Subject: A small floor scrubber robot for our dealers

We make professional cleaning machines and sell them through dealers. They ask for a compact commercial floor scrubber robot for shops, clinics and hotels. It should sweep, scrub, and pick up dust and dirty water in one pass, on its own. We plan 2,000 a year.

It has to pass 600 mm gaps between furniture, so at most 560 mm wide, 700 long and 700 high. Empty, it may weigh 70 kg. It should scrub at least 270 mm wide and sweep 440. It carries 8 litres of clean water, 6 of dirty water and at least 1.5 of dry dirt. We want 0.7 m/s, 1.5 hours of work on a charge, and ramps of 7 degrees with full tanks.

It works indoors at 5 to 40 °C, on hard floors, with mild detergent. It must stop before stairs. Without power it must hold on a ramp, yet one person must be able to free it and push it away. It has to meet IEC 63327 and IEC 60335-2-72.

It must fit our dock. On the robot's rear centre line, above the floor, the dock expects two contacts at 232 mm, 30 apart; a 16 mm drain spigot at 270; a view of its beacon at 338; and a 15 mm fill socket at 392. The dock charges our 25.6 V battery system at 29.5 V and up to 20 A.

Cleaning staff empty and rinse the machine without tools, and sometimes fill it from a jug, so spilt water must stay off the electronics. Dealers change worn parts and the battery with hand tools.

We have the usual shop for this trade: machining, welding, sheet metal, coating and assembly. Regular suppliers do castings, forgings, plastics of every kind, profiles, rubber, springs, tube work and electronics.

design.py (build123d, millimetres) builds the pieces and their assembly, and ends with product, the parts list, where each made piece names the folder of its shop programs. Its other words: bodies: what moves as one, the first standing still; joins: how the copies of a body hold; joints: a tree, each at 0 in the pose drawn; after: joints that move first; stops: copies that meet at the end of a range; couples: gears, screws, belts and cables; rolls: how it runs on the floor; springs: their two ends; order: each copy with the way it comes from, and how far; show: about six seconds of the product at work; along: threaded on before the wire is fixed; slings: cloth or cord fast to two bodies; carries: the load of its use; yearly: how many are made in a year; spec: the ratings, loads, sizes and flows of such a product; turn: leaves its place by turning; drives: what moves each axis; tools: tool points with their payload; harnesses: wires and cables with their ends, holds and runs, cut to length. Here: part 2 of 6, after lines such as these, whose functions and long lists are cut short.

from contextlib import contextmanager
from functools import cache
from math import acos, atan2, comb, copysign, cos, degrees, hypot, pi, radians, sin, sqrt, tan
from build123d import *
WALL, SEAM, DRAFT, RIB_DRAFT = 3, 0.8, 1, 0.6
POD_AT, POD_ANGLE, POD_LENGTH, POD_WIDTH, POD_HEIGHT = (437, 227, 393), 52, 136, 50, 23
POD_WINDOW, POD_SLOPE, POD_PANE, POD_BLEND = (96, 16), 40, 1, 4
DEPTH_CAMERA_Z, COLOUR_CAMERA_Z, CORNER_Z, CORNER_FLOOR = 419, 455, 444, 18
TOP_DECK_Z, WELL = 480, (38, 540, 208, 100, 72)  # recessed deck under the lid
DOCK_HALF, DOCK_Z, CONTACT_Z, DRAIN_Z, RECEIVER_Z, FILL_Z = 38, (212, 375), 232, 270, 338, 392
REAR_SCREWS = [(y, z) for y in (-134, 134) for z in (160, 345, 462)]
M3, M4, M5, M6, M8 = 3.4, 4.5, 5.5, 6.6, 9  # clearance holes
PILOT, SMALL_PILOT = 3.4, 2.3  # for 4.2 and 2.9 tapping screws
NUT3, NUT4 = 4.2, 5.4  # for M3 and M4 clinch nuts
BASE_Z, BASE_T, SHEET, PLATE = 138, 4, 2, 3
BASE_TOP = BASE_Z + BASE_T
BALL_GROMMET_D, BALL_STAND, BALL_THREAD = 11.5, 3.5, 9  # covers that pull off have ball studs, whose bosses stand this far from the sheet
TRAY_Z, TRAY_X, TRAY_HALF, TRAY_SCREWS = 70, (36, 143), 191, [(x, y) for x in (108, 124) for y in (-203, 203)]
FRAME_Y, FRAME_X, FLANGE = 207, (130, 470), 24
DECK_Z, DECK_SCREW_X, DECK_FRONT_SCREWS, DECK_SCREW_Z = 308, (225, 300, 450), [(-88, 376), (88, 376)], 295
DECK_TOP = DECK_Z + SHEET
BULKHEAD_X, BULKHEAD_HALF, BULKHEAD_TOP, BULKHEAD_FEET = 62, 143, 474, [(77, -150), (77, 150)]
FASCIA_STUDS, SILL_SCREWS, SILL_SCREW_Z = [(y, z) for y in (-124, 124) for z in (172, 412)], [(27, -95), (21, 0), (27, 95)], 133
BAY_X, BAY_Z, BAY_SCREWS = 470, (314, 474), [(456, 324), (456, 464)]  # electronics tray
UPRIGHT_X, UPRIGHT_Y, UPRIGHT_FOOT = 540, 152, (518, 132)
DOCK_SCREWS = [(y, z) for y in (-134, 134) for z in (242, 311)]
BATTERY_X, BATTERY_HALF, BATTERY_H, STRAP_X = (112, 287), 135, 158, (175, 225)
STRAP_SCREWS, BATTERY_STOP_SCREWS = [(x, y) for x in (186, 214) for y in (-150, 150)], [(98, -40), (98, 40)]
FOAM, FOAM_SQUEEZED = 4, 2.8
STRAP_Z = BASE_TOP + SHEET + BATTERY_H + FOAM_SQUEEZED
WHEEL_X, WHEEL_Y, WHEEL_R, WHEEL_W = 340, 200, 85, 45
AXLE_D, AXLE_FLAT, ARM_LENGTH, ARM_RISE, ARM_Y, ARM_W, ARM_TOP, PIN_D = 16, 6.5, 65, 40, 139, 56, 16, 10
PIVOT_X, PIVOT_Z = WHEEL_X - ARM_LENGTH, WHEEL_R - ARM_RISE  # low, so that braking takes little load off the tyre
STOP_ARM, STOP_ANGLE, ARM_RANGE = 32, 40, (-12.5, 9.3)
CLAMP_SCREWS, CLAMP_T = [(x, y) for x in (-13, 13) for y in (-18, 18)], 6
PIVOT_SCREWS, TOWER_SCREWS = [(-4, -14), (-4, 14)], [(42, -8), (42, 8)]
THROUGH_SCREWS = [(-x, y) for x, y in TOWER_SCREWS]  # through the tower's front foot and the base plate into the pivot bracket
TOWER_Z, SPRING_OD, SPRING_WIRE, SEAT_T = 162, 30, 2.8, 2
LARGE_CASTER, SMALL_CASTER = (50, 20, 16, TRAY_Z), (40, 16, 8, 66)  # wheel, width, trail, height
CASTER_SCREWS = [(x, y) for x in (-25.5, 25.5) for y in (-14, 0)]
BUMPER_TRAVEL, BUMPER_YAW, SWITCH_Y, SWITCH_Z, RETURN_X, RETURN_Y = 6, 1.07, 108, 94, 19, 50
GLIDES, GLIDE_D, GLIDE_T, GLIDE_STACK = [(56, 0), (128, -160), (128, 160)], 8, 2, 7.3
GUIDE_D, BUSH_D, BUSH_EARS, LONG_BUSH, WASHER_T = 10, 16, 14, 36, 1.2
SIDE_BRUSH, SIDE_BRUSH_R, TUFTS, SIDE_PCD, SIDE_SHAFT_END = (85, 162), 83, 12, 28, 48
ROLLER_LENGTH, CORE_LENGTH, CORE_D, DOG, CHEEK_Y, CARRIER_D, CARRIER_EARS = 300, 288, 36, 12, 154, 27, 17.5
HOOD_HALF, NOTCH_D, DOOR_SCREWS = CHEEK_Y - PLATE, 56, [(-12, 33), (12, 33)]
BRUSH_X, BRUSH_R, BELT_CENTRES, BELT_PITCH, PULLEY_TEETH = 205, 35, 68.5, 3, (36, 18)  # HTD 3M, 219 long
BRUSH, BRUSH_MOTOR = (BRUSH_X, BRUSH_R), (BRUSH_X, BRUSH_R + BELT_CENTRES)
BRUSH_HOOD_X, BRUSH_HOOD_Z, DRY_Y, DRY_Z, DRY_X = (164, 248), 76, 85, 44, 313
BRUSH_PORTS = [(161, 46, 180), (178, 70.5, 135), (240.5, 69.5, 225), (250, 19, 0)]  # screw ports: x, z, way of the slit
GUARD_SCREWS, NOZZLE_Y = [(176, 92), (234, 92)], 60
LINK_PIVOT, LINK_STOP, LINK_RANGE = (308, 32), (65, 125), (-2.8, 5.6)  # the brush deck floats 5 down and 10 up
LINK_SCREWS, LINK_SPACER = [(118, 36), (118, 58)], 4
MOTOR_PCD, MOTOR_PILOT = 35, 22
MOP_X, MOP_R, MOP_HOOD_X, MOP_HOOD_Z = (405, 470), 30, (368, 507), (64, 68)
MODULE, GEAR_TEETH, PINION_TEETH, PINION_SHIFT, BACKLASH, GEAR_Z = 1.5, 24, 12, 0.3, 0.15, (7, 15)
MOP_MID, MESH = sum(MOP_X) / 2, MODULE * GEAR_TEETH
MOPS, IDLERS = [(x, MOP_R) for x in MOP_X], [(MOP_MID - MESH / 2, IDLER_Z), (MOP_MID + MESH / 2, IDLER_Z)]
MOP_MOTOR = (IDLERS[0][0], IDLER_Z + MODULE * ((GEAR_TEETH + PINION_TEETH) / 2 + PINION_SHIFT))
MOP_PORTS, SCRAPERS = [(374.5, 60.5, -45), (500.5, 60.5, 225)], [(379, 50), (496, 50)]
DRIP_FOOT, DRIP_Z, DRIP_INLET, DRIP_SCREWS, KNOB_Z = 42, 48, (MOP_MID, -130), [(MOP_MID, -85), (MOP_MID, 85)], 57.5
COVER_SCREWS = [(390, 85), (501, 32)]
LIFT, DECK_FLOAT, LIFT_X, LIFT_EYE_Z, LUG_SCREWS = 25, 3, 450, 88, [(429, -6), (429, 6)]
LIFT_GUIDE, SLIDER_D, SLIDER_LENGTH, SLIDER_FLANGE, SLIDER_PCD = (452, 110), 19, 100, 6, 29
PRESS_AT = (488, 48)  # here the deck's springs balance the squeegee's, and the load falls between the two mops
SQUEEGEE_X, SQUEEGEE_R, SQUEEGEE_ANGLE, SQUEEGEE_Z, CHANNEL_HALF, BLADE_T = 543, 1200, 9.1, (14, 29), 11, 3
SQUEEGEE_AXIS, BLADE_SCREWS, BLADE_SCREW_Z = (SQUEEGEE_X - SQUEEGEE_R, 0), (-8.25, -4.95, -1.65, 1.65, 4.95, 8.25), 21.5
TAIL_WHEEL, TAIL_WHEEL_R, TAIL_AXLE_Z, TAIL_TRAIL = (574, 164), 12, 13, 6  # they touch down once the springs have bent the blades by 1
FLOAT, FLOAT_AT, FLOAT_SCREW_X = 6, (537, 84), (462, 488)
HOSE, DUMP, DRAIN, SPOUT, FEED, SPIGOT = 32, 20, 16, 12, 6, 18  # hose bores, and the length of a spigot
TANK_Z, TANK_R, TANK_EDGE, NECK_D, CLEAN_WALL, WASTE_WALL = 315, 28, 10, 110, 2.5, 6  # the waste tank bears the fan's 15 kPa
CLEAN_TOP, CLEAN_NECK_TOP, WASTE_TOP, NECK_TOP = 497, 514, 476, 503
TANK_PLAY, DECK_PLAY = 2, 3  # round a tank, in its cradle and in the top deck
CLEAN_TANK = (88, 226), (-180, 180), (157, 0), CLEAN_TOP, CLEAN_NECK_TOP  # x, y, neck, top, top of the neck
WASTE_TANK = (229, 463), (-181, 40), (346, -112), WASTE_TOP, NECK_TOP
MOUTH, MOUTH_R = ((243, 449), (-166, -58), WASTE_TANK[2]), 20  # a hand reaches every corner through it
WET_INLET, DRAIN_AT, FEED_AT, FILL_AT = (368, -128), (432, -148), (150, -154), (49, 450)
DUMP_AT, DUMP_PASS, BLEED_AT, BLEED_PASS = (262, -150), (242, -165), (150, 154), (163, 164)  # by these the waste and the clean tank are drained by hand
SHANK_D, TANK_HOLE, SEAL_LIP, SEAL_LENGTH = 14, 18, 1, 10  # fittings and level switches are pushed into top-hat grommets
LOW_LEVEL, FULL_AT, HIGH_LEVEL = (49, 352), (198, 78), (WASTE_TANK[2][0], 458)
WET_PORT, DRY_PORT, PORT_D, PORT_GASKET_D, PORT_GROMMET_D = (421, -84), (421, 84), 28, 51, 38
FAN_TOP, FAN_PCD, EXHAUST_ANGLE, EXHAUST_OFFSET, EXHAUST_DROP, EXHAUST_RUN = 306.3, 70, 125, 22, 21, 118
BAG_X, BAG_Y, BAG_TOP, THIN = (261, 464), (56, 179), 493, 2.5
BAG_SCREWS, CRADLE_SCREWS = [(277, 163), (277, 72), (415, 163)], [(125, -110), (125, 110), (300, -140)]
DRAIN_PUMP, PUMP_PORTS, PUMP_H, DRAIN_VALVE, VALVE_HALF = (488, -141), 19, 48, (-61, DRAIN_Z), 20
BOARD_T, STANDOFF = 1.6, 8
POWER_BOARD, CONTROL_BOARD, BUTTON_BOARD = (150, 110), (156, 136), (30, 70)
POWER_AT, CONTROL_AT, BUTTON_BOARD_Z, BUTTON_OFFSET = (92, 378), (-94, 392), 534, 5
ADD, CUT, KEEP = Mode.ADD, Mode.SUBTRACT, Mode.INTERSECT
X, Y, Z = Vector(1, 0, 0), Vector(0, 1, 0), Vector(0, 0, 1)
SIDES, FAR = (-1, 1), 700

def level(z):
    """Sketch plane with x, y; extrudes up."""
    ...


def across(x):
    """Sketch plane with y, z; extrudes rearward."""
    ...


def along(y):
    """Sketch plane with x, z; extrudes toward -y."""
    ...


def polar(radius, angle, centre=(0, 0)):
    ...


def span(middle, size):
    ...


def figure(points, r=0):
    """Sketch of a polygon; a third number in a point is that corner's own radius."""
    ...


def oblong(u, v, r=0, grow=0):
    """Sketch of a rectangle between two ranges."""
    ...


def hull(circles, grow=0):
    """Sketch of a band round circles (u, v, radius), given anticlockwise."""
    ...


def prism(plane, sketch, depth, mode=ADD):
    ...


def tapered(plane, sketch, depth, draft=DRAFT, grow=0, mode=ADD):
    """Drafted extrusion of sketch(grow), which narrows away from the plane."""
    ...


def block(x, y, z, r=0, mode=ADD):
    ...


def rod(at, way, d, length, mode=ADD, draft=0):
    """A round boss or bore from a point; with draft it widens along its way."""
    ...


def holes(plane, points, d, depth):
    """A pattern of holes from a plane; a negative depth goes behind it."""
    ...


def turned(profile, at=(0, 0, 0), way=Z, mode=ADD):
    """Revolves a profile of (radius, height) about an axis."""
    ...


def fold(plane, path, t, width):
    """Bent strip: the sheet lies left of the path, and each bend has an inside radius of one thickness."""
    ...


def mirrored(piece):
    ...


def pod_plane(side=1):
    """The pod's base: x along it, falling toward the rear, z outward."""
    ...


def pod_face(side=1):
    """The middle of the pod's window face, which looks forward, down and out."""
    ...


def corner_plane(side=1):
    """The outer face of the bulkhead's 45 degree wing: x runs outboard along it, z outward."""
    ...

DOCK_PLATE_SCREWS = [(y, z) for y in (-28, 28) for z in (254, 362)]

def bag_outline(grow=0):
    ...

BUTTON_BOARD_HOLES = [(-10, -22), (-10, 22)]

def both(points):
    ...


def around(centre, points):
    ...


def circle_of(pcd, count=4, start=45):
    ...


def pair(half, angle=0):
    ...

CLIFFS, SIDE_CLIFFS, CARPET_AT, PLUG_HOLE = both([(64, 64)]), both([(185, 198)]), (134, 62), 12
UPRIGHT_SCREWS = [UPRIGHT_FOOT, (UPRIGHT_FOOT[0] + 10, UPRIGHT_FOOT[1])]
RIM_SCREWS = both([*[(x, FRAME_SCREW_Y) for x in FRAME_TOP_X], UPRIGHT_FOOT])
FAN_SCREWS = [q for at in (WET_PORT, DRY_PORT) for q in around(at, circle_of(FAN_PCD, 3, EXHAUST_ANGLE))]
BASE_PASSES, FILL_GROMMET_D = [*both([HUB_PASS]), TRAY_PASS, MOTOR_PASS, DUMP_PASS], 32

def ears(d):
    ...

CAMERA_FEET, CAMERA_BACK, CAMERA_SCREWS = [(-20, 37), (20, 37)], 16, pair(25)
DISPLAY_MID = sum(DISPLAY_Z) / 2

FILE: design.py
DISPLAY_SCREWS, COMPUTER_Z, COMPUTER_SCREWS = [(u, v) for u in (-120, 120) for v in (-65, 65)], 216, [(u, v) for u in (-37.5, 37.5) for v in (-37.5, 37.5)]  # VESA 75
DEPTH_SCREWS, COLOUR_SCREWS, CORNER_AT, CORNER_SCREWS = pair(22.5), pair(12), 30, pair(11, 90)
SPEAKER_AT, SPEAKER_SCREWS = (82, 176), pair(14, 90)


def make_bulkhead():
    face, half = across(BULKHEAD_X), BULKHEAD_HALF - 3 * SHEET
    with BuildPart() as p:
        prism(face, oblong((-half, half), (BASE_TOP + 3 * SHEET, BULKHEAD_TOP), 4), SHEET)
        fold(along(130), [(BULKHEAD_X, BASE_TOP + 10), (BULKHEAD_X, BASE_TOP), (BULKHEAD_X + FLANGE, BASE_TOP)], SHEET, 260)
        block((BULKHEAD_X + 3 * SHEET, BULKHEAD_X + FLANGE), (-158, 158), (BASE_TOP, BASE_TOP + SHEET), 4)  # its screws stand clear of the display
        wing = [polar(44, 45, (BULKHEAD_X, BULKHEAD_HALF)), (BULKHEAD_X, BULKHEAD_HALF), (BULKHEAD_X, half - 5)]
        for s, path in ((1, wing), (-1, [(x, -y) for x, y in wing[::-1]])):
            fold(level(CORNER_Z - 24), path, SHEET, 48)
            holes(corner_plane(s), around((CORNER_AT, 0), CORNER_SCREWS), M3, -SHEET)
        holes(level(BASE_TOP), BULKHEAD_FEET, M4, SHEET)
        holes(face, FASCIA_STUDS, BALL_GROMMET_D, SHEET)
        holes(face, DECK_FRONT_SCREWS, M4, SHEET)
        holes(face, [(0, DEPTH_CAMERA_Z), (0, COLOUR_CAMERA_Z), SPEAKER_AT], PLUG_HOLE, SHEET)
        for at, points in (((0, DISPLAY_MID), DISPLAY_SCREWS), ((0, COMPUTER_Z), COMPUTER_SCREWS), ((0, DEPTH_CAMERA_Z), DEPTH_SCREWS), ((0, COLOUR_CAMERA_Z), COLOUR_SCREWS), (SPEAKER_AT, SPEAKER_SCREWS)):
            holes(face, around(at, points), M3, SHEET)
        prism(face, oblong((-104, -80), (238, 262), 5), SHEET, CUT)  # for the display's socket
    return p.part


def board_holes(size):
    return [(u * (size[0] / 2 - 5), v * (size[1] / 2 - 5)) for u in (-1, 0, 1) for v in SIDES] + [(0, 0)]


def make_electronics_tray():
    face, back, side = across(BAY_X), BAY_X + SHEET, FRAME_Y - SHEET
    with BuildPart() as p:
        fold(level(BAY_Z[0]), [(back - FLANGE, -side), (back, -side), (back, side), (back - FLANGE, side)], SHEET, BAY_Z[1] - BAY_Z[0])
        holes(face, around(POWER_AT, board_holes(POWER_BOARD)) + around(CONTROL_AT, board_holes(CONTROL_BOARD)), NUT3, SHEET)  # M3 clinch standoffs
        holes(face, [FILL_AT], FILL_GROMMET_D, SHEET)
        holes(along(side), BAY_SCREWS, NUT4, 2 * side)
    return p.part


def make_rear_upright():
    """Stands about its middle height; the left one is the same piece upside down."""
    half, middle, inner, outer = (TOP_DECK_Z - BASE_TOP) / 2, (TOP_DECK_Z + BASE_TOP) / 2, 124, UPRIGHT_Y - 3 * SHEET
    with BuildPart() as p:
        fold(along(outer), [(UPRIGHT_X - 30, -half), (UPRIGHT_X, -half), (UPRIGHT_X, half), (UPRIGHT_X - 30, half)], SHEET, outer - inner)
        fold(level(30 - half), [(UPRIGHT_X, outer - 5), (UPRIGHT_X, UPRIGHT_Y), (UPRIGHT_X - 18, UPRIGHT_Y)], SHEET, 2 * half - 60)
        for at, d in zip(UPRIGHT_SCREWS, (NUT4, M4)):
            holes(level(-half), [at], d, 2 * half)
        holes(across(UPRIGHT_X), sorted({(y, s * (z - middle)) for y, z in REAR_SCREWS + DOCK_SCREWS if y > 0 for s in SIDES}), NUT4, -SHEET)
    return p.part


CONTACT_Y, CONTACT_FACE = 15, 562
COUPLING_SCREWS, RECEIVER_SCREWS, VALVE_SCREWS = [(s * ears(DRAIN), z) for s in SIDES for z in (DRAIN_Z, FILL_Z)], pair(22), pair(14, 90)


def make_dock_bracket():
    face = across(UPRIGHT_X)
    with BuildPart() as p:
        half = [(DOCK_HALF, CONTACT_Z - 13), (DOCK_HALF, 232), (144, 232), (144, 320), (DOCK_HALF, 320), (DOCK_HALF, FILL_Z + 18)]
        prism(face, figure(half + [(-y, z) for y, z in half[::-1]], 5), SHEET)
        holes(face, DOCK_SCREWS + DOCK_PLATE_SCREWS + around(DRAIN_VALVE, VALVE_SCREWS) + [(0, CONTACT_Z)], M4, SHEET)
        holes(face, [(s * CONTACT_Y, CONTACT_Z) for s in SIDES], 12.4, SHEET)
        holes(face, [(0, DRAIN_Z), (0, FILL_Z)], DRAIN + 1, SHEET)
        holes(face, COUPLING_SCREWS, NUT4, SHEET)
        holes(face, around((0, RECEIVER_Z), RECEIVER_SCREWS), NUT3, SHEET)
        holes(face, [(0, RECEIVER_Z)], 14, SHEET)
    return p.part


def make_battery_tray():
    front, back = BATTERY_X[0] + 2, BATTERY_X[1] + SHEET + 0.3
    with BuildPart() as p:
        fold(along(120), [(front, BASE_TOP), (back, BASE_TOP), (back, BASE_TOP + 20)], SHEET, 240)
        block(STRAP_X, (-160, 160), (BASE_TOP, BASE_TOP + SHEET), 4)
        holes(level(BASE_TOP), STRAP_SCREWS, M4, SHEET)
    return p.part


def make_battery_stop():
    face = BATTERY_X[0] - 0.3
    with BuildPart() as p:  # with the fascia pulled off, and the bulkhead and this unscrewed, the battery slides out forward
        fold(along(60), [(face - 22, BASE_TOP), (face, BASE_TOP), (face, BASE_TOP + 16)], SHEET, 120)
        holes(level(BASE_TOP), BATTERY_STOP_SCREWS, M4, SHEET)
    return p.part


def make_battery_pad():
    with BuildPart() as p:
        block((-20, 20), (-50, 50), (0, FOAM), 4)
    return p.part


def hat(plane, half, foot, low, high, t, width):
    """A hat section whose feet stand on low and whose crown's underside is at high."""
    fold(plane, [(-foot, low), (-half, low), (-half, high), (half, high), (half, low), (foot, low)], t, width)


def make_battery_strap():
    floor = BASE_TOP + SHEET
    with BuildPart() as p:
        hat(across(STRAP_X[0]), BATTERY_HALF + 0.3, 160, floor, STRAP_Z, SHEET, STRAP_X[1] - STRAP_X[0])
        holes(level(floor), STRAP_SCREWS, M4, SHEET)
    return p.part


def camera_seat():
    """The back of a side camera, in the pod's own frame."""
    return Plane(pod_plane().location.inverse() * pod_face().offset(-CAMERA_BACK).location)


def make_camera_bracket():
    face, foot = camera_seat(), FRAME_Y - POD_AT[1] + SHEET
    _, v, w = face.origin
    with BuildPart() as p:
        fold(across(-34), [(45, foot), (v + (w - foot) / tan(radians(POD_SLOPE)), foot), polar(-7, -POD_SLOPE, (v, w))], SHEET, 68)
        holes(level(foot), CAMERA_FEET, M4, -SHEET)
        holes(face, CAMERA_SCREWS, M3, -SHEET)
    return p.part


# ================================================================ suspension and casters
ARM_SEAT, ARM_BACK = ARM_RISE + 0.5 - AXLE_FLAT, ARM_RISE + ARM_TOP


def make_wheel_arm():
    """Aluminium profile; the origin is its pivot."""
    side = along(ARM_W / 2)
    down, up = [STOP_ARM * sin(radians(abs(a))) + 7 for a in ARM_RANGE]
    with BuildPart() as p:
        prism(side, figure([(-11, -11, 10), (14, -11, 6), (44, 12, 4), (44, ARM_SEAT, 0.5), (ARM_LENGTH + 20, ARM_SEAT, 1), (ARM_LENGTH + 16, ARM_BACK, 2),
                            (42, ARM_BACK, 6), (17, 41, 10), (-11, 14, 8)]), ARM_W)
        prism(side, Rot(0, 0, STOP_ANGLE) * oblong(span(STOP_ARM - 0.5, 18), (-up, down), 3), ARM_W, CUT)  # window for the stop pin
        prism(side, hull([(ARM_LENGTH, z, AXLE_D / 2 + 0.05) for z in (ARM_RISE, 0)]), ARM_W, CUT)
        holes(side, [(0, 0)], PIN_D + 2, ARM_W)
        holes(level(ARM_SEAT), around((ARM_LENGTH, 0), CLAMP_SCREWS), 5, 30)
        holes(level(ARM_RISE), [(ARM_LENGTH, 0)], 4, ARM_TOP)
    return p.part


def make_axle_clamp():
    with BuildPart() as p:
        block((-20, 20), (-26, 26), (0, CLAMP_T), 4)
        holes(level(0), CLAMP_SCREWS, M5, CLAMP_T)
    return p.part


PIVOT_HALF, PIVOT_LEG = ARM_W / 2 + 1.6 + BASE_T, ((-14, 41), (-21, BASE_Z - PIVOT_Z))
ARM_PINS, LINK_PINS = [(0, 0), polar(STOP_ARM, STOP_ANGLE)], [LINK_PIVOT, polar(*LINK_STOP, LINK_PIVOT)]
PIN_GRIP = 2 * PIVOT_HALF + 1  # leaves room for the bracket's bending tolerance and its coat


def make_pivot_bracket():
    (front, back), (low, top) = PIVOT_LEG
    with BuildPart() as p:
        fold(across(front), [(PIVOT_HALF, low), (PIVOT_HALF, top), (-PIVOT_HALF, top), (-PIVOT_HALF, low)], BASE_T, back - front)
        holes(along(PIVOT_HALF), ARM_PINS, PIN_D + 0.2, 2 * PIVOT_HALF)
        holes(along(PIVOT_HALF), around((-PIVOT_X, -PIVOT_Z), LINK_PINS), 6.2, 2 * PIVOT_HALF)
        holes(level(top), PIVOT_SCREWS, M4, -BASE_T)
        holes(level(top), around((ARM_LENGTH, 0), THROUGH_SCREWS), 4, -BASE_T)
    return p.part


def make_arm_pin():
    grip, r = PIN_GRIP, PIN_D / 2 - 0.05
    with BuildPart() as p:  # groove for a DIN 6799 8 clip
        turned([(0, -2), (6.5, -2), (6.5, 0), (r, 0), (r, grip), (4, grip), (4, grip + 1.05), (r, grip + 1.05), (r, grip + 2.1), (r - 0.5, grip + 2.6), (0, grip + 2.6)])
    return p.part


def make_spring_tower():
    with BuildPart() as p:
        hat(along(17), 24, 50, 0, TOWER_Z - BASE_TOP, BASE_T, 34)
        holes(level(0), TOWER_SCREWS + THROUGH_SCREWS, M4, BASE_T)
        holes(level(0), [(0, 0)], 4, 40)
    return p.part


def make_spring_seat():
    r = SPRING_OD / 2 - SPRING_WIRE - 0.5
    with BuildPart() as p:
        turned([(M4 / 2, 0), (SPRING_OD / 2 + 0.5, 0), (SPRING_OD / 2 + 0.5, SEAT_T), (r, SEAT_T), (r - 0.6, 8), (r - 2.2, 8), (r - 2.4, SEAT_T), (M4 / 2, SEAT_T)])
    return p.part


CASTER_BRACKET = (15, 31, BASE_Z - SMALL_CASTER[3], 35, 12)


def make_caster_bracket():
    """Stands on its feet, which lie against the base plate."""
    half, foot, depth, width, edge = CASTER_BRACKET
    with BuildPart() as p:
        hat(along(edge), half, foot, 0, depth - PLATE, PLATE, width)
        holes(level(0), CASTER_SCREWS, M4, PLATE)
        holes(level(depth), [(0, 0)], M8, -PLATE)
    return p.part


def tube(outer, bore, length):
    with BuildPart() as p:
        with BuildSketch():
            Circle(outer / 2)
            Circle(bore / 2, mode=CUT)
        extrude(amount=length)
    return p.part


GUIDE_R = GUIDE_D / 2 - 0.03


def guide(length):
    """A guide rod, tapped M5 at both ends."""
    with BuildPart() as p:
        turned([(0, 0), (GUIDE_R - 0.5, 0), (GUIDE_R, 0.5), (GUIDE_R, length - 0.5), (GUIDE_R - 0.5, length), (0, length)])
        for z, way in ((0, Z), (length, -Z)):
            tapped_hole((0, 0, z), way, 5, 12)
    return p.part


TAP_DRILL = {3: 2.5, 4: 3.3, 5: 4.2, 6: 5}


def tapped_hole(at, way, d, depth):
    r = TAP_DRILL[d] / 2
    turned([(0, 0), (d / 2, 0), (d / 2, depth), (r, depth), (r, depth + 3), (0, depth + 3 + r * tan(radians(31)))], at, way, CUT)


def make_bumper_sleeve():
    return tube(GLIDE_D, GLIDE_D - 2, GLIDE_STACK)


# ================================================================ rollers and their decks
BEARING_Z, SHAFT_FLAT = (-6, 1), 3  # from a cheek's outer face; 608: 8 x 22 x 7


def hexagon(flats, grow=0):
    return figure([polar((flats / 2 + grow) / cos(radians(30)), 30 + 60 * k) for k in range(6)])


def d_section(d, flat, grow=0):
    with BuildSketch(mode=Mode.PRIVATE) as s:
        Circle(d / 2 + grow)
        add(oblong((flat + grow, d), (-d, d)), mode=CUT)
    return s.sketch.face()


def make_roller_core():
    with BuildPart() as p:
        with BuildSketch():
            Circle(CORE_D / 2)
            Circle(CORE_D / 2 - 2, mode=CUT)
            Circle(9.5)
            with PolarLocations(13, 3):
                Rectangle(8, 2.5)
            add(hexagon(DOG + 0.3), mode=CUT)
        extrude(amount=CORE_LENGTH / 2, both=True)
    return p.part


DOG_Z, SEAT_R = (-20, CORE_LENGTH / 2 - CHEEK_Y + 0.2), 4.004  # 8 k5 in the bearing


def spindle(end):
    with BuildPart() as p:
        turned([(0, DOG_Z[0]), (5.5, DOG_Z[0]), (7.5, DOG_Z[0] + 2), (7.5, -7), (5.5, -7), (5.5, BEARING_Z[0]), (SEAT_R, BEARING_Z[0]), *end])
        with BuildSketch(level(DOG_Z[0])):
            Circle(9)
            add(hexagon(DOG), mode=CUT)
        extrude(amount=DOG_Z[1] - DOG_Z[0], mode=CUT)
    return p.part


CLIP_Z = GEAR_Z[1] + 0.1


def make_drive_spindle():
    r = 3.97
    with BuildPart() as p:  # groove for a DIN 6799 5 clip
        add(spindle([(SEAT_R, 1.5), (r, 2), (r, CLIP_Z), (2.5, CLIP_Z), (2.5, CLIP_Z + 0.75), (r, CLIP_Z + 0.75), (r, CLIP_Z + 1.5), (r - 0.4, CLIP_Z + 1.9), (0, CLIP_Z + 1.9)]))
        block((SHAFT_FLAT, 9), (-9, 9), (GEAR_Z[0] - 0.1, 30), mode=CUT)
    return p.part


def make_idle_spindle():
    return spindle([(SEAT_R, 1.5), (3.5, 2), (0, 2)])


def bearing_boss():
    """Moulded round a sealed bearing, with a lip over each face of its outer ring."""
    (low, high), r = BEARING_Z, CARRIER_D / 2
    turned([(0, low - 1.2), (r - 0.15, low - 1.2), (r, 0), (0, 0)])
    turned([(0, low - 2), (9.9, low - 2), (9.8, low), (11, low), (11, high), (9.8, high), (9.9, PLATE + 1), (0, PLATE + 1)], mode=CUT)


def make_bearing_carrier():
    r = CARRIER_D / 2
    with BuildPart() as p:
        prism(level(0), hull([(-CARRIER_EARS, 0, 4.5), (0, 0, r + 1), (CARRIER_EARS, 0, 4.5), (0, 0, r + 1)]), PLATE)
        bearing_boss()
        holes(level(0), pair(CARRIER_EARS), M3, PLATE)
    return p.part


def make_roller_door():
    with BuildPart() as p:  # with it off, the roller slides off its dog and comes out to the left
        rod((0, 0, 0), Z, NOTCH_D + 3, PLATE)
        prism(level(0), hull([(*DOOR_SCREWS[1], 5), (*DOOR_SCREWS[0], 5), (0, 0, 20)]), PLATE)
        turned([(NOTCH_D / 2 - 2.2, 0), (NOTCH_D / 2 - 2, -2.8), (NOTCH_D / 2 - 0.7, -2.8), (NOTCH_D / 2 - 0.2, -2), (NOTCH_D / 2 - 0.2, 0)])
        block((-40, 40), (-40, -20), (-5, 5), mode=CUT)
        bearing_boss()
        holes(level(0), DOOR_SCREWS, M3, PLATE)
    return p.part


def screw_ports(ports):
    for x, z, _ in ports:
        rod((x, HOOD_HALF, z), -Y, 9, 2 * HOOD_HALF)
    for x, z, slit in ports:
        rod((x, HOOD_HALF, z), -Y, PILOT, 2 * HOOD_HALF, CUT)
        prism(along(HOOD_HALF), figure([(x, z), polar(5.4, slit - 30, (x, z)), polar(5.4, slit + 30, (x, z))]), 2 * HOOD_HALF, CUT)


def make_brush_hood():
    (front, back), top = BRUSH_HOOD_X, BRUSH_HOOD_Z
    with BuildPart() as p:
        prism(along(HOOD_HALF), figure([(front, 16, 1), (front, 52, 7), (front + 24, top, 7), (back, top, 3), (back, 13, 1), (back - 4, 13, 1), (back - 4, top - 3),
                                        (front + 25, top - 3, 4), (front + 3, 51, 4), (front + 3, 16, 1)]), 2 * HOOD_HALF)
        screw_ports(BRUSH_PORTS)
        holes(across(back), [(NOZZLE_Y, DRY_Z)], 25, -4)
        holes(across(back), around((NOZZLE_Y, DRY_Z), pair(ears(HOSE))) + [(s * y, z) for y, z in LINK_SCREWS for s in SIDES], 4, -4)
    return p.part


def make_brush_flap():
    with BuildPart() as p:  # shuts the gap under the hood's rear wall
        block(span(0, ROLLER_LENGTH), (0, 29), (0, 2))
    return p.part


HOOD_THREADS = LUG_SCREWS + both([*[(x, FLOAT_AT[1]) for x in FLOAT_SCREW_X], PRESS_AT])


def make_mop_hood():
    (front, back), (under, top) = MOP_HOOD_X, MOP_HOOD_Z
    with BuildPart() as p:
        prism(along(HOOD_HALF), figure([(front, 14, 1), (front, top, 4), (back, top, 4), (back, 14, 1), (back - 3, 14, 1), (back - 3, under), (front + 3, under), (front + 3, 14, 1)]), 2 * HOOD_HALF)
        screw_ports(MOP_PORTS)
        holes(level(under), both([LIFT_GUIDE]), M5, top - under)
        holes(level(under), HOOD_THREADS, 4, top - under)
        holes(level(under), DRIP_SCREWS, M4, top - under)
        holes(level(under), [DRIP_INLET], M6, top - under)
    return p.part


def roller_seats(face, rollers, notched):
    for x, z in rollers:
        if notched:
            prism(face, hull([(x, z, NOTCH_D / 2), (x, -20, NOTCH_D / 2)]), PLATE, CUT)
        else:
            holes(face, [(x, z)], CARRIER_D + 0.3, PLATE)
        holes(face, around((x, z), DOOR_SCREWS if notched else pair(CARRIER_EARS)), 3, PLATE)


def motor_seat(face, at, slot=0):
    for points, d in (([at], MOTOR_PILOT + 0.2), (around(at, circle_of(MOTOR_PCD)), M3)):
        if slot:
            for x, z in points:
                prism(face, hull([(x, z + s * slot, d / 2) for s in SIDES]), PLATE, CUT)
        else:
            holes(face, points, d, PLATE)


def brush_cheek(side, crown):
    face, front, back = along(CHEEK_Y if side > 0 else PLATE - CHEEK_Y), 155, 256
    with BuildPart() as p:
        prism(face, figure([(front, 54), (front, 24), (front + 16, 12), (back, 12), (back, 66), *crown], 4), PLATE)  # its sloping nose lifts the deck over sills
        roller_seats(face, [BRUSH], side < 0)
        holes(face, [port[:2] for port in BRUSH_PORTS], M4, PLATE)
        if side > 0:
            motor_seat(face, BRUSH_MOTOR, 1)  # slots, to tension the belt
            holes(face, GUARD_SCREWS, 3, PLATE)
    return p.part


def make_brush_drive_cheek():
    return brush_cheek(1, [(230, 123), (180, 123)])


def make_brush_idle_cheek():
    return brush_cheek(-1, [(248, 78), (172, 78)])


LINK_Y = ARM_Y - PIVOT_HALF - LINK_SPACER - 0.3


def make_right_link():
    face, wall, (x, z) = along(LINK_Y), BRUSH_HOOD_X[1], LINK_PIVOT
    slot = [(*polar(LINK_STOP[0], LINK_STOP[1] + angle, LINK_PIVOT), 3.1) for angle in LINK_RANGE]
    with BuildPart() as p:
        prism(face, figure([(wall + 3 * PLATE, 26, 1), (x + 8, z - 8, 7), (x + 8, z + 8, 7), (281, 95, 7), (wall + 3 * PLATE, 95, 7)]), PLATE)
        fold(level(29), [(wall, 126), (wall, LINK_Y - PLATE), (wall + 14, LINK_Y - PLATE)], PLATE, 36)
        holes(face, [LINK_PIVOT], 6.2, PLATE)
        prism(face, hull(slot), PLATE, CUT)
        holes(across(wall), LINK_SCREWS, M4, PLATE)
    return p.part


def make_left_link():
    return mirrored(make_right_link())


def mop_cheek(side, crown):
    face, (front, back) = along(CHEEK_Y if side > 0 else PLATE - CHEEK_Y), MOP_HOOD_X
    with BuildPart() as p:
        prism(face, figure([(front, 8), (back, 8), *crown], 4), PLATE)
        roller_seats(face, MOPS, side < 0)
        holes(face, [port[:2] for port in MOP_PORTS], M4, PLATE)
        holes(face, SCRAPERS, M3, PLATE)
        if side > 0:
            motor_seat(face, MOP_MOTOR)
            holes(face, IDLERS, 5, PLATE)
            holes(face, COVER_SCREWS, 3, PLATE)
        else:  # one window for both rollers: with the deck lifted each drops to the floor, rolls to the middle and is drawn out behind the tyre
            prism(face, oblong(MOP_X, (0, DRIP_FOOT)), PLATE, CUT)
            holes(face, [(MOP_MID, KNOB_Z)], M6, PLATE)
    return p.part


def make_mop_drive_cheek():
    return mop_cheek(1, [(MOP_HOOD_X[1], 70), (448, 111), (392, 111), (MOP_HOOD_X[0], 70)])


def make_mop_idle_cheek():
    return mop_cheek(-1, [(x, MOP_HOOD_Z[1]) for x in MOP_HOOD_X[::-1]])


def toothed(teeth, shift=0):
    """Sketch of a 20 degree involute wheel with a tooth on +x."""
    pitch, pressure = MODULE * teeth / 2, radians(20)
    base, root, tip = pitch * cos(pressure), pitch - (1.25 - shift) * MODULE, pitch + (1 + shift) * MODULE
    involute = lambda r: tan(acos(min(base / r, 1))) - acos(min(base / r, 1))
    half = lambda r: degrees((MODULE * (pi / 2 + 2 * shift * tan(pressure)) - BACKLASH) / (2 * pitch) + involute(pitch) - involute(r))
    start, edges = max(base, root + 0.1), []
    for k in range(teeth):
        a, step = 360 * k / teeth, 360 / teeth
        rise, fall = [[polar(r, a + s * half(r)) for r in (root, start, pitch, tip)] for s in SIDES]
        edges += [Edge.make_line(*rise[:2]), Edge.make_three_point_arc(*rise[1:]), Edge.make_line(rise[3], fall[3]),
                  Edge.make_three_point_arc(*fall[:0:-1]), Edge.make_line(fall[1], fall[0]), Edge.make_line(fall[0], polar(root, a + step - half(root)))]
    return Face(Wire(edges))


def make_mop_gear():
    low, high = GEAR_Z
    with BuildPart() as p:
        prism(level(low), toothed(GEAR_TEETH), high - low)
        for z, way in ((low, Z), (high, -Z)):
            turned([(7, 0), (13.4, 0), (13.2, 2.5), (7.2, 2.5)], (0, 0, z), way, CUT)
        prism(level(0), d_section(8, SHAFT_FLAT, 0.04), 20, CUT)
    return p.part


IDLER_BEARING_Z = (6.5, 13.5)


def make_idler_gear():
    (low, high), (under, over) = GEAR_Z, IDLER_BEARING_Z
    with BuildPart() as p:  # moulded round a sealed 608 bearing
        prism(level(low), toothed(GEAR_TEETH), high - low)
        rod((0, 0, low), -Z, CARRIER_D, low - under + 1.2, draft=-DRAFT)
        turned([(0, 0), (9.9, 0), (9.8, under), (11, under), (11, over), (9.8, over), (9.9, high + 1), (0, high + 1)], mode=CUT)
    return p.part


def make_idler_stud():
    under, over = IDLER_BEARING_Z
    with BuildPart() as p:  # its screw, at 1.5 N m, clamps the inner ring on the shoulder
        turned([(2.55, 0), (6, 0), (6, under), (3.99, under), (3.99, over - 0.5), (3.69, over - 0.2), (2.55, over - 0.2)])
    return p.part


PINION_HUB, PINION_Z, SET_SCREW_Z = 14, (0.5, GEAR_Z[0] - 1, GEAR_Z[1] + 1), 3.3


def make_pinion():
    foot, low, high = PINION_Z
    with BuildPart() as p:
        prism(level(low), toothed(PINION_TEETH, PINION_SHIFT), high - low)
        rod((0, 0, foot), Z, PINION_HUB, low - foot)
        holes(level(0), [(0, 0)], 6, 20)
        rod((0, 0, SET_SCREW_Z), -Y, 3, PINION_HUB, CUT)
    return p.part

GUARD_DEPTH, GUARD_WALL = 17.6, 2


def gear_outline(grow):
    return hull([(387, 14, 5), (488, 14, 5), (488, 40, 5), (*IDLERS[1], 21.5), (MOP_MOTOR[0] + 13, 103, 5), (MOP_MOTOR[0] - 13, 103, 5), (387, 39, 5)], grow)


def belt_outline(grow):
    return hull([(*BRUSH, 23), (*BRUSH_MOTOR, 21.5)], grow)


def guard(outline, screws, middle):
    with BuildPart() as p:
        tapered(level(0), outline, GUARD_DEPTH + GUARD_WALL, grow=GUARD_WALL)
        for x, z in screws:
            prism(level(0), hull([(x, z, 5), (middle, z, 5)]), PLATE)
        tapered(level(0), outline, GUARD_DEPTH, mode=CUT)
        holes(level(0), screws, M3, PLATE)
        mirror(about=Plane.XZ, mode=Mode.REPLACE)  # as seen from the right
    return p.part


def make_gear_cover():
    return guard(gear_outline, COVER_SCREWS, MOP_MID)


def make_belt_guard():
    return guard(belt_outline, GUARD_SCREWS, BRUSH_X)


def make_scraper_bar():
    with BuildPart() as p:
        Cylinder(4, 2 * HOOD_HALF)
        for s in SIDES:
            tapped_hole((0, 0, s * HOOD_HALF), Z * -s, 3, 8)
    return p.part


DRIP_HOLES, NOZZLE_D, DRIP_BORE, DRIP_GROOVE, DRIP_THREAD = [38 * k - 133 for k in range(8)], 0.8, 5, 7, 8


def drip_profile():
    """A wedge whose flanks lie 1 deep in the pile of both mops; the pile closes a groove in each, which spreads the water along the roller."""
    half = [(5.2, DRIP_FOOT, 1), (9, DRIP_Z - 1), (DRIP_GROOVE, DRIP_Z - 1), (DRIP_GROOVE, DRIP_Z + 1), (10.5, DRIP_Z + 1), (12, DRIP_Z + 3.5, 2), (6, 57, 3), (6, MOP_HOOD_Z[0])]
    with BuildPart() as p:
        prism(along(HOOD_HALF), figure(half + [(-x, *rest) for x, *rest in half[::-1]]), 2 * HOOD_HALF)
        holes(along(HOOD_HALF), [(0, DRIP_Z)], DRIP_BORE, 2 * HOOD_HALF)
    return p.part


def make_drip_bar():
    top = MOP_HOOD_Z[0]
    with BuildPart() as p:
        add(drip_profile())
        for s in SIDES:  # for the plugs
            rod((0, s * HOOD_HALF, DRIP_Z), Y * -s, 6, DRIP_THREAD, CUT)
        holes(across(-DRIP_GROOVE), [(y, DRIP_Z) for y in DRIP_HOLES], NOZZLE_D, 2 * DRIP_GROOVE)
        for _, y in DRIP_SCREWS:
            tapped_hole((0, y, top), -Z, 4, DRIP_THREAD)
        tapped_hole((0, -HOOD_HALF, KNOB_Z), Y, 6, DRIP_THREAD)
        tapped_hole((0, DRIP_INLET[1], top), -Z, 6, DRIP_THREAD)
        rod((0, DRIP_INLET[1], top), -Z, 3.5, top - DRIP_Z, CUT)
    return p.part


LIFT_ROD, ROD_FLAT, CLEVIS_GRIP = BASE_TOP + SLIDER_FLANGE + SLIDER_LENGTH / 2 + DECK_FLOAT + 0.5 - MOP_HOOD_Z[1], 4, 11.6


def make_lift_rod():
    return guide(LIFT_ROD)


def make_lift_lug():
    foot, face = MOP_HOOD_Z[1], LIFT_X - ROD_FLAT - 0.3
    with BuildPart() as p:
        fold(along(13), [(face - 25, foot), (face, foot), (face, LIFT_EYE_Z + 12)], PLATE, 26)
        holes(level(foot), LUG_SCREWS, M4, PLATE)
        prism(across(face), hull([(0, LIFT_EYE_Z + s * (DECK_FLOAT - 0.15), 3.15) for s in SIDES]), -PLATE, CUT)  # lowered, the deck floats: its weight and springs press the mops with 55 N
    return p.part


HUB_Z = (28, 36, 66)  # hexagon, flange, top


def make_side_brush_hub():
    low, flange, top = HUB_Z
    with BuildPart() as p:
        turned([(0, flange), (20, flange), (20, flange + 2.5), (6.3, flange + 2.5, 1), (5.9, top), (0, top)])
        tapered(level(flange), lambda g: hexagon(DOG, g), low - flange, RIB_DRAFT)
        rod((0, 0, low), Z, 7.4, SIDE_SHAFT_END - 2.5 - low, CUT, -DRAFT)
        tapered(level(SIDE_SHAFT_END), lambda g: d_section(6, 2.5, g), top - SIDE_SHAFT_END, -0.5, 0.03, CUT)
        holes(level(low), [(0, 0)], M3, 30)
    return p.part


# ================================================================ squeegee
def arc_point(offset, angle):
    return polar(SQUEEGEE_R + offset, angle, SQUEEGEE_AXIS)


def curved_slot(centre, radius, angle, half):
    with BuildSketch(mode=Mode.PRIVATE) as s:
        SlotArc(Edge.make_three_point_arc(*[polar(radius, k * angle, centre) for k in (-1, 0, 1)]), 2 * half)
    return s.sketch.face()


def arc_slot(half):
    return curved_slot(SQUEEGEE_AXIS, SQUEEGEE_R, SQUEEGEE_ANGLE, half)


def cross_rib(angle, aside, half, foot):
    tapered(Plane(Pos(*arc_point(0, angle), SQUEEGEE_Z[1]) * Rot(0, 0, angle)), lambda g: oblong((-half, half), span(aside, 2.2), 0, g), foot - SQUEEGEE_Z[1], RIB_DRAFT)


def blade_holes(d):
    for angle in BLADE_SCREWS:
        rod((*arc_point(-30, angle), BLADE_SCREW_Z), polar(1, angle), d, 60, CUT)


def squeegee_moulding():
    low, roof = SQUEEGEE_Z
    top = roof + PLATE
    with BuildPart() as p:
        prism(level(roof), arc_slot(CHANNEL_HALF + BLADE_T), PLATE)
        tapered(level(roof), lambda g: arc_slot(CHANNEL_HALF + g), low - roof, RIB_DRAFT)
        tapered(level(low), lambda g: arc_slot(CHANNEL_HALF - THIN + g), roof - low, mode=CUT)
        for s in SIDES:
            cross_rib(s * SQUEEGEE_ANGLE, -2 * s, CHANNEL_HALF - 0.3, 4)  # shuts the channel's end
            for angle in BLADE_SCREWS:  # the blades' screws clamp across these
                cross_rib(angle, 4.6 * s, CHANNEL_HALF - 1.5, low + 4)
        rod((SQUEEGEE_X, 0, roof), Z, HOSE + 0.4, PLATE + SPIGOT, draft=-RIB_DRAFT)
        rod((SQUEEGEE_X, 0, top), Z, HOSE - 5, SPIGOT, CUT, RIB_DRAFT)
        prism(level(roof), hull([(SQUEEGEE_X, s * 5, CHANNEL_HALF - 3.2) for s in SIDES]), PLATE, CUT)
        for x, y in both([TAIL_WHEEL]):  # ribbed ears for the tail wheels
            prism(level(roof), hull([(x - 42, y, 13), (x, y, 8)]), PLATE)
            for s in SIDES:
                tapered(level(top), lambda g: hull([(x - 48, y + s * 9, 1.1), (x - 7, y + s * 6.5, 1.1)], g), 6)
        holes(level(roof), both([TAIL_WHEEL]), M5, PLATE)
        for x, y in both([FLOAT_AT]):
            holes(level(roof), [(x, y)], M5, PLATE)
    return p.part


def make_squeegee_body():
    with BuildPart() as p:
        add(squeegee_moulding())
        blade_holes(M4)
    return p.part


def arc_strip(offset, t, z, d):
    with BuildPart() as p:
        with BuildSketch(Plane.XZ.rotated((0, 0, -SQUEEGEE_ANGLE))):
            add(oblong((SQUEEGEE_R + offset, SQUEEGEE_R + offset + t), z))
        strip = revolve(axis=Axis.Z, revolution_arc=2 * SQUEEGEE_ANGLE, mode=Mode.PRIVATE)
        add(Pos(*SQUEEGEE_AXIS) * strip)
        blade_holes(d)
    return p.part


BLADE_Z, STRIP_Z, NOTCHES, NOTCH = (0, SQUEEGEE_Z[1]), (15, 28), [1.6 * k for k in range(-5, 6)], (4, 7)


def make_rear_blade():
    return arc_strip(CHANNEL_HALF, BLADE_T, BLADE_Z, M4)


def make_front_blade():
    with BuildPart() as p:  # its notches let the water in
        add(arc_strip(-CHANNEL_HALF - BLADE_T, BLADE_T, BLADE_Z, M4))
        for angle in NOTCHES:
            prism(Plane(Pos(*arc_point(-20, angle)) * Rot(0, 0, angle) * Plane.YZ.location), oblong(span(0, NOTCH[0]), span(BLADE_Z[0], 2 * NOTCH[1])), 15, CUT)
    return p.part


def make_rear_strip():
    return arc_strip(CHANNEL_HALF + BLADE_T, SHEET, STRIP_Z, M4)


def make_front_strip():
    return arc_strip(-CHANNEL_HALF - BLADE_T - SHEET, SHEET, STRIP_Z, NUT4)


FLOAT_FOOT = SQUEEGEE_Z[1] + PLATE
FLOAT_ROD = LONG_BUSH + 2 * FLOAT


def make_float_rod():
    return guide(FLOAT_ROD)


def make_squeegee_arm():
    with BuildPart() as p:
        block((FLOAT_SCREW_X[0] - 7, FLOAT_AT[0]), (-13, 13), (0, PLATE), 4)
        block(span(FLOAT_AT[0], 24), (-21, 21), (0, PLATE), 8)
        holes(level(0), [(x, 0) for x in FLOAT_SCREW_X], M4, PLATE)
        holes(level(0), [(FLOAT_AT[0], 0)], BUSH_D + 0.2, PLATE)
        holes(level(0), around((FLOAT_AT[0], 0), pair(BUSH_EARS, 90)), 3, PLATE)
    return p.part


# ================================================================ water and air
def tank_outline(tank, grow=0, corner=TANK_R):
    """From above; the sides have draft from the mould's parting, which runs through the neck."""
    (x0, x1), (y0, y1), (parting, _) = tank[:3]
    lean, r = (x1 - x0) / 2 * tan(radians(1.2)), corner + grow
    x0, x1, y0, y1 = x0 - grow, x1 + grow, y0 - grow, y1 + grow
    return figure([(x0, y0 + lean, r), (parting, y0), (x1, y0 + lean, r), (x1, y1 - lean, r), (parting, y1), (x0, y1 - lean, r)])


def mouth_outline(grow=0):
    return tank_outline(MOUTH, grow, MOUTH_R)


def tank_body(tank, depth=0, past=0):
    low, high, mouth = TANK_Z + depth, tank[3] - depth, tank[4] + past
    with BuildPart(mode=Mode.PRIVATE) as p:
        prism(level(low), tank_outline(tank, -depth), high - low)
        fillet(p.edges().filter_by(Axis.Z, reverse=True), TANK_EDGE - depth)
        if tank == WASTE_TANK:
            prism(level(high), mouth_outline(-depth), mouth - high)
        else:
            rod((*tank[2], high), Z, NECK_D - 2 * depth, mouth - high)
        fillet(p.faces().filter_by(Axis.Z).sort_by(Axis.Z)[1].inner_wires()[0].edges(), 3 + depth)
    return p.part


def make_clean_tank():
    with BuildPart() as p:  # holds 8.2 litres; the switch in its roof ends the dock's filling at 7.6
        add(tank_body(CLEAN_TANK))
        add(tank_body(CLEAN_TANK, CLEAN_WALL, 1), mode=CUT)
        holes(level(TANK_Z), [FEED_AT, BLEED_AT], TANK_HOLE, 4)
        holes(level(CLEAN_TOP), [FULL_AT], TANK_HOLE, -4)
        holes(across(CLEAN_TANK[0][1]), [FILL_AT, LOW_LEVEL], TANK_HOLE, -4)
    return p.part


WASTE_PORTS = [(WET_INLET, HOSE), (WET_PORT, HOSE), (DRAIN_AT, DRAIN), (DUMP_AT, DUMP)]


def make_waste_tank():
    with BuildPart() as p:  # 6 litres up to its level switch
        add(tank_body(WASTE_TANK))
        add(tank_body(WASTE_TANK, WASTE_WALL, 1), mode=CUT)
        for at, d in WASTE_PORTS:
            holes(level(TANK_Z), [at], d, WASTE_WALL + 1)
        holes(along(WASTE_TANK[1][1]), [HIGH_LEVEL], TANK_HOLE, WASTE_WALL + 1)
    return p.part


STUB_Z, PIPE_TOP, AIR_PIPE_Z, CRADLE_TOP = DECK_Z - SPIGOT - 2, 486, (299, 466), DECK_TOP + THIN


def make_inlet_pipe():
    return tube(HOSE, HOSE - 4, PIPE_TOP - STUB_Z)


def make_air_pipe():
    return tube(HOSE, HOSE - 4, AIR_PIPE_Z[1] - AIR_PIPE_Z[0])


def make_drain_pipe():
    return tube(DRAIN, DRAIN - 4, TANK_Z + WASTE_WALL - STUB_Z)


def make_dump_pipe():
    return tube(DUMP, DUMP - 4, TANK_Z + WASTE_WALL - STUB_Z)


BASKET_X, BASKET_Y, BASKET_Z, BAFFLE_X = (296, 398), (-151, -73), (473, 499), 391  # its floor stays above the highest level


def basket_outline(grow=0):
    return oblong(BASKET_X, BASKET_Y, 8, grow)


def make_debris_basket():
    (low, high), r = BASKET_Z, HOSE / 2
    sieve = [(x, y) for x in range(BASKET_X[0] + 11, BASKET_X[1] - 8, 8) for y in range(BASKET_Y[0] + 10, BASKET_Y[1] - 8, 8) if (Vector(x, y) - Vector(WET_INLET)).length > r + 6]
    with BuildPart() as p:
        tapered(level(high), basket_outline, low - high)
        tapered(level(high), basket_outline, low + 2 - high, grow=-2, mode=CUT)
        rod((*WET_INLET, low), Z, HOSE + 4, PIPE_TOP + 2 - low, draft=-RIB_DRAFT)  # socket, pushed over the inlet pipe
        turned([(0, low), (r + 0.05, low), (r - 0.1, PIPE_TOP), (r - 2, PIPE_TOP), (r - 2.1, high), (0, high)], (*WET_INLET, 0), mode=CUT)
        holes(level(low), sieve, 4, 2)
    return p.part


TANK_CAP_Z = NECK_TOP + FOAM_SQUEEZED


def make_tank_cap():
    under = level(TANK_CAP_Z)
    with BuildPart() as p:  # its skirt finds the mouth, and the suction draws it onto its seal
        tapered(under.offset(-12), mouth_outline, 12 + WALL, grow=4.3)
        tapered(under.offset(-12), mouth_outline, 12, grow=1.8, mode=CUT)
        tapered(under, lambda g: oblong(span(BAFFLE_X, 2.2), (BASKET_Y[0] + 6, BASKET_Y[1] - 6), 0, g), -20)  # turns the spray down into the basket
        for k in range(-2, 3):
            tapered(under.offset(WALL), lambda g: oblong(span(MOUTH[2][0] + 32 * k, 2.4), MOUTH[1], 1, g), 9)
    return p.part


def frame_of(outline, outer, inner, t):
    with BuildPart() as p:
        prism(level(0), outline(outer), t)
        prism(level(0), outline(inner), t, CUT)
    return p.part


def make_tank_cap_seal():
    return frame_of(mouth_outline, 1.5, -WASTE_WALL - 2, FOAM)


def make_mouth_collar():
    return frame_of(mouth_outline, DECK_PLAY + 4.5, 0, 1.5)  # drawn as the tank stretches it


def make_tank_collar():
    with BuildPart() as p:
        add(frame_of(lambda g: tank_outline(CLEAN_TANK, g), DECK_PLAY + 6, 0, 1.5))
        holes(level(0), RIM_SCREWS[:2], 9, 1.5)
    return p.part


def make_vented_cap():
    r = NECK_D / 2 - 1  # soft, and 2 tight on the neck
    with BuildPart() as p:
        turned([(0, 0), (r - 0.1, 0), (r + 0.1, -11), (r + 1.5, -13), (r + 3.3, -13), (r + 3, WALL, 3), (0, WALL)])
        tapered(level(WALL), lambda g: oblong((-30, 30), (-1.6, 1.6), 1.2, g), 8)
        holes(level(0), [(0, 8)], 2, WALL)  # lets air follow the water into and out of the clean tank
    return p.part


def make_tank_cradle():
    floor, wall = level(DECK_TOP), level(CRADLE_TOP)
    with BuildPart() as p:
        block((CLEAN_TANK[0][0] - 6, WASTE_TANK[0][1] + 6), (-187, 187), (DECK_TOP, CRADLE_TOP), TANK_R)
        for tank in (CLEAN_TANK, WASTE_TANK):
            tapered(wall, lambda g: tank_outline(tank, g), 24, RIB_DRAFT, TANK_PLAY + THIN)
        for tank in (CLEAN_TANK, WASTE_TANK):
            tapered(wall, lambda g: tank_outline(tank, g), 24, -RIB_DRAFT, TANK_PLAY, CUT)
        tapered(wall, lambda g: oblong((214, 243), (-168, 30), 0, g), 24, -8, mode=CUT)  # no wall between the two tanks
        for x, y in (((108, 206), -80), ((108, 206), 0), ((108, 206), 80), ((255, 445), -10), ((255, 385), -85), ((310, 410), -160)):
            tapered(wall, lambda g: oblong(x, span(y, 2), 0, g), TANK_Z - CRADLE_TOP)  # the tanks lie on these ribs
        for points, d in (([WET_PORT, DRY_PORT], PORT_GASKET_D + 2), ([WET_INLET, (DRY_X, DRY_Y)], HOSE + 8), ([DRAIN_AT, FEED_AT, BLEED_AT], 26), ([DUMP_AT], DUMP + 8),
                          (BAG_SCREWS + CRADLE_SCREWS, M4), (FAN_SCREWS, 9)):
            holes(floor, points, d, THIN)
    return p.part


def make_fan_gasket():
    return tube(FAN_PCD - 10, PORT_GROMMET_D + 6, 2)  # the fan's feet let it give 15%


def make_port_gasket():
    return tube(PORT_GASKET_D, HOSE + 2, 7)  # squeezed to 5


BAG_FLOOR, BAG_LID_Z = TANK_Z + THIN, BAG_TOP + FOAM_SQUEEZED


def make_bag_box():
    floor, r = TANK_Z, HOSE / 2
    with BuildPart() as p:
        tapered(level(BAG_TOP), bag_outline, floor - BAG_TOP, RIB_DRAFT)
        tapered(level(BAG_TOP), bag_outline, BAG_FLOOR - BAG_TOP, RIB_DRAFT, -WALL, CUT)
        turned([(0, STUB_Z), (r, STUB_Z), (r + 0.3, floor), (r + 0.3, BAG_FLOOR), (r - 0.3, BAG_FLOOR + 55), (0, BAG_FLOOR + 55)], (DRY_X, DRY_Y, 0))
        turned([(0, STUB_Z), (r - 2, STUB_Z), (r - 2.8, floor + 1), (r - 2.2, BAG_FLOOR + 55), (0, BAG_FLOOR + 55)], (DRY_X, DRY_Y, 0), mode=CUT)
        rod((*DRY_PORT, BAG_FLOOR), Z, HOSE, 10, draft=-DRAFT)  # carries the filter
        rod((*DRY_PORT, floor), Z, PORT_D - 0.5, 14, CUT, DRAFT)
        for x, y in BAG_SCREWS:  # feet
            rod((x, y, BAG_FLOOR), -Z, 14, BAG_FLOOR - CRADLE_TOP, draft=-3)
            rod((x, y, BAG_FLOOR), -Z, 9, THIN, CUT, -3)
        holes(level(CRADLE_TOP), BAG_SCREWS, M4, THIN)
    return p.part


def make_bag_lid():
    with BuildPart() as p:  # its lip finds the box, and the suction draws it onto its seal
        prism(level(BAG_LID_Z), bag_outline(1.5), WALL)
        tapered(level(BAG_LID_Z), bag_outline, -12, RIB_DRAFT, -WALL - 0.4)
        tapered(level(BAG_LID_Z - 12), bag_outline, 12, RIB_DRAFT, -WALL - 2.3, CUT)
        for k in (-1, 0, 1):
            tapered(level(BAG_LID_Z + WALL), lambda g: oblong(span(sum(BAG_X) / 2 + 45 * k, 3), (BAG_Y[0] + 8, BAG_Y[1] - 8), 1, g), 9)
    return p.part


def make_bag_lid_seal():
    return frame_of(bag_outline, 1.5, -WALL - 0.2, FOAM)


def coupling(d, profile):
    """A tube of the given half section through an oval flange."""
    with BuildPart() as p:
        prism(level(0), hull([(-ears(d), 0, 6), (0, 0, d / 2 + 4), (ears(d), 0, 6), (0, 0, d / 2 + 4)]), PLATE)
        holes(level(0), [(0, 0)], 2 * min(r for r, _ in profile) + 2, PLATE)
        turned(profile)
        holes(level(0), pair(ears(d)), M4, PLATE)
    return p.part


def spigots(d, below, above, stretch=0.4):
    r, slope = (d + stretch) / 2, tan(radians(RIB_DRAFT))
    down = [(r - 2.5 + (below + 1) * slope, -below), (r - below * slope, -below)]
    return coupling(d, [(r - 2.5, 1), *down, (r, 1), (r - (above + 2) * slope, PLATE + above), (r - 2.5 + (above + 2) * slope, PLATE + above)])


def make_brush_nozzle():
    return spigots(HOSE, 0, SPIGOT, 2)  # the hose's cuff grips it without a clip


def make_hose_coupling():
    return spigots(HOSE, BASE_T + SPIGOT, SPIGOT - 3)


def make_drain_coupling():
    return spigots(DRAIN, SHEET + SPIGOT, 32)


TAIL_BOSS = 6


def fill_moulding():
    return coupling(DRAIN, [(1.8, 1), (1.9, -TAIL_BOSS), (5.4, -TAIL_BOSS), (5.5, 0), (5.5, 1), (10, 1), (10, PLATE), (9.7, 20), (7.7, 20), (7.3, PLATE), (1.9, PLATE)])


def make_fill_coupling():
    with BuildPart() as p:
        add(fill_moulding())
        holes(level(PLATE), [(0, 0)], 6, -PLATE - TAIL_BOSS)  # M6 for the barbed hose tail
    return p.part


def make_contact_block():
    face, seat = CONTACT_FACE - PLATE, UPRIGHT_X + SHEET
    with BuildPart() as p:
        prism(across(face), oblong((-26, 26), (-11, 11), 4), PLATE)
        for s in SIDES:  # the collars pass through the steel bracket
            turned([(0, 0), (7.1, 0), (6.9, face - seat), (6, face - seat), (5.9, face - seat + 5), (0, face - seat + 5)], (face, s * CONTACT_Y, 0), -X)
            rod((CONTACT_FACE, s * CONTACT_Y, 0), -X, 7.9, 30, CUT, 0.5)
        rod((seat, 0, 0), X, 8, face - seat, draft=RIB_DRAFT)
        rod((seat, 0, 0), X, PILOT, face - seat - 1, CUT, -RIB_DRAFT)
    return p.part


CONTACT_LENGTH = CONTACT_FACE - UPRIGHT_X + 3


def make_charge_contact():
    with BuildPart() as p:
        turned([(0, -2.5), (7.5, -2.5), (7.5, 0), (3.9, 0), (3.9, CONTACT_LENGTH - 0.3), (3.6, CONTACT_LENGTH), (0, CONTACT_LENGTH)])
        tapped_hole((0, 0, CONTACT_LENGTH), -Z, 4, 10)
    return p.part


# ================================================================ boards
def board(size, screws, d):
    with BuildPart() as p:
        block(span(0, size[0]), span(0, size[1]), (0, BOARD_T), 2)
        holes(level(0), screws, d, BOARD_T)
    return p.part


def make_power_board():
    return board(POWER_BOARD, board_holes(POWER_BOARD), 3.2)


def make_control_board():
    return board(CONTROL_BOARD, board_holes(CONTROL_BOARD), 3.2)


def make_button_board():
    return board(BUTTON_BOARD, BUTTON_BOARD_HOLES, 3.2)


# ================================================================ springs: wire, outside, active coils, free and fitted length
WHEEL_SPRING = (SPRING_WIRE, SPRING_OD, 10, 99, TOWER_Z - WHEEL_R - ARM_TOP - 2 * SEAT_T)  # 167 N on each tyre: with empty tanks and the mops pressed down, the rear castors still bear
BUMPER_SPRING = (1, 13, 4, 20, TRAY_X[0] - RETURN_X - PLATE)
SQUEEGEE_SPRING = (1.3, 21, 5, 48, MOP_HOOD_Z[1] - FLOAT_FOOT)
DECK_SPRING = (1.7, 27.5, 10, 97, BASE_Z - MOP_HOOD_Z[1] - 2 * SEAT_T)


def coil(wire, outside, coils, free, fitted):
    return tube(outside, outside - 2 * wire, fitted)


def make_wheel_spring():
    return coil(*WHEEL_SPRING)


def make_bumper_spring():
    return coil(*BUMPER_SPRING)


def make_deck_spring():
    return coil(*DECK_SPRING)


def make_squeegee_spring():
    return coil(*SQUEEGEE_SPRING)


# ================================================================ standard parts
BUTTON_HEADS, CAP_HEADS, PAN_HEADS = {3: (5.7, 1.65), 4: (7.6, 2.2), 5: (9.5, 2.75)}, {3: (5.5, 3), 5: (8.5, 5)}, {2.9: (5.5, 2.4), 4.2: (8, 3.5)}
KEYS = {2.9: 2, 3: 2, 4: 2.5, 4.2: 3, 5: 3}


def make_screw(standard, d, length):
    head, high = {"ISO7380": BUTTON_HEADS, "ISO4762": CAP_HEADS, "TAPPING": PAN_HEADS}[standard][d]
    tip, point = (0.1 * d, 0.8 * d) if standard == "TAPPING" else (0.38 * d, 0.12 * d)
    rim, crown = {"ISO7380": (0.3, 0.25), "ISO4762": (0.9, 0.45), "TAPPING": (0.58, 0.33)}[standard]
    with BuildPart() as p:
        turned([(0, -length), (tip, -length), (d / 2, point - length), (d / 2, 0), (head / 2, 0), (head / 2, rim * high), (crown * head, high), (0, high)])
        prism(level(high), hexagon(KEYS[d]), -0.55 * high, CUT)
    return p.part


def make_thumb_screw():
    with BuildPart() as p:
        turned([(0, -6), (1.15, -6), (1.5, -5.65), (1.5, 0), (6, 0), (6, 2.2), (5.7, 2.5), (0, 2.5)])
    return p.part


def make_door_knob():
    with BuildPart() as p:
        turned([(0, -12), (2.3, -12), (3, -11.3), (3, 0), (18, 0), (18, 4, 1), (11, 4), (11, 16, 2), (0, 16)])
        holes(level(5), circle_of(25, 8), 6, 11)
    return p.part


def make_door_pin():
    with BuildPart() as p:
        turned([(0.9, 0), (1.3, 0), (1.5, 0.5), (1.5, 7.5), (1.3, 8), (0.9, 8)])
    return p.part


def make_set_screw(d, length):
    with BuildPart() as p:
        turned([(0, -length), (0.38 * d, -length), (d / 2, 0.12 * d - length), (d / 2, 0), (0, 0)])
        prism(level(0), hexagon(d / 2), -0.8 - d / 4, CUT)
    return p.part


def make_clinch_nut(d, hole, body, high):
    with BuildPart() as p:
        turned([(d / 2, -0.9), (hole / 2, -0.9), (hole / 2, 0), (body / 2, 0), (body / 2, high), (d / 2, high)])
    return p.part


def make_lock_nut():
    with BuildPart() as p:
        prism(level(0), hexagon(13), 6.8)
        rod((0, 0, 0), Z, 12.2, 9.2)
        holes(level(0), [(0, 0)], 8, 10)
    return p.part
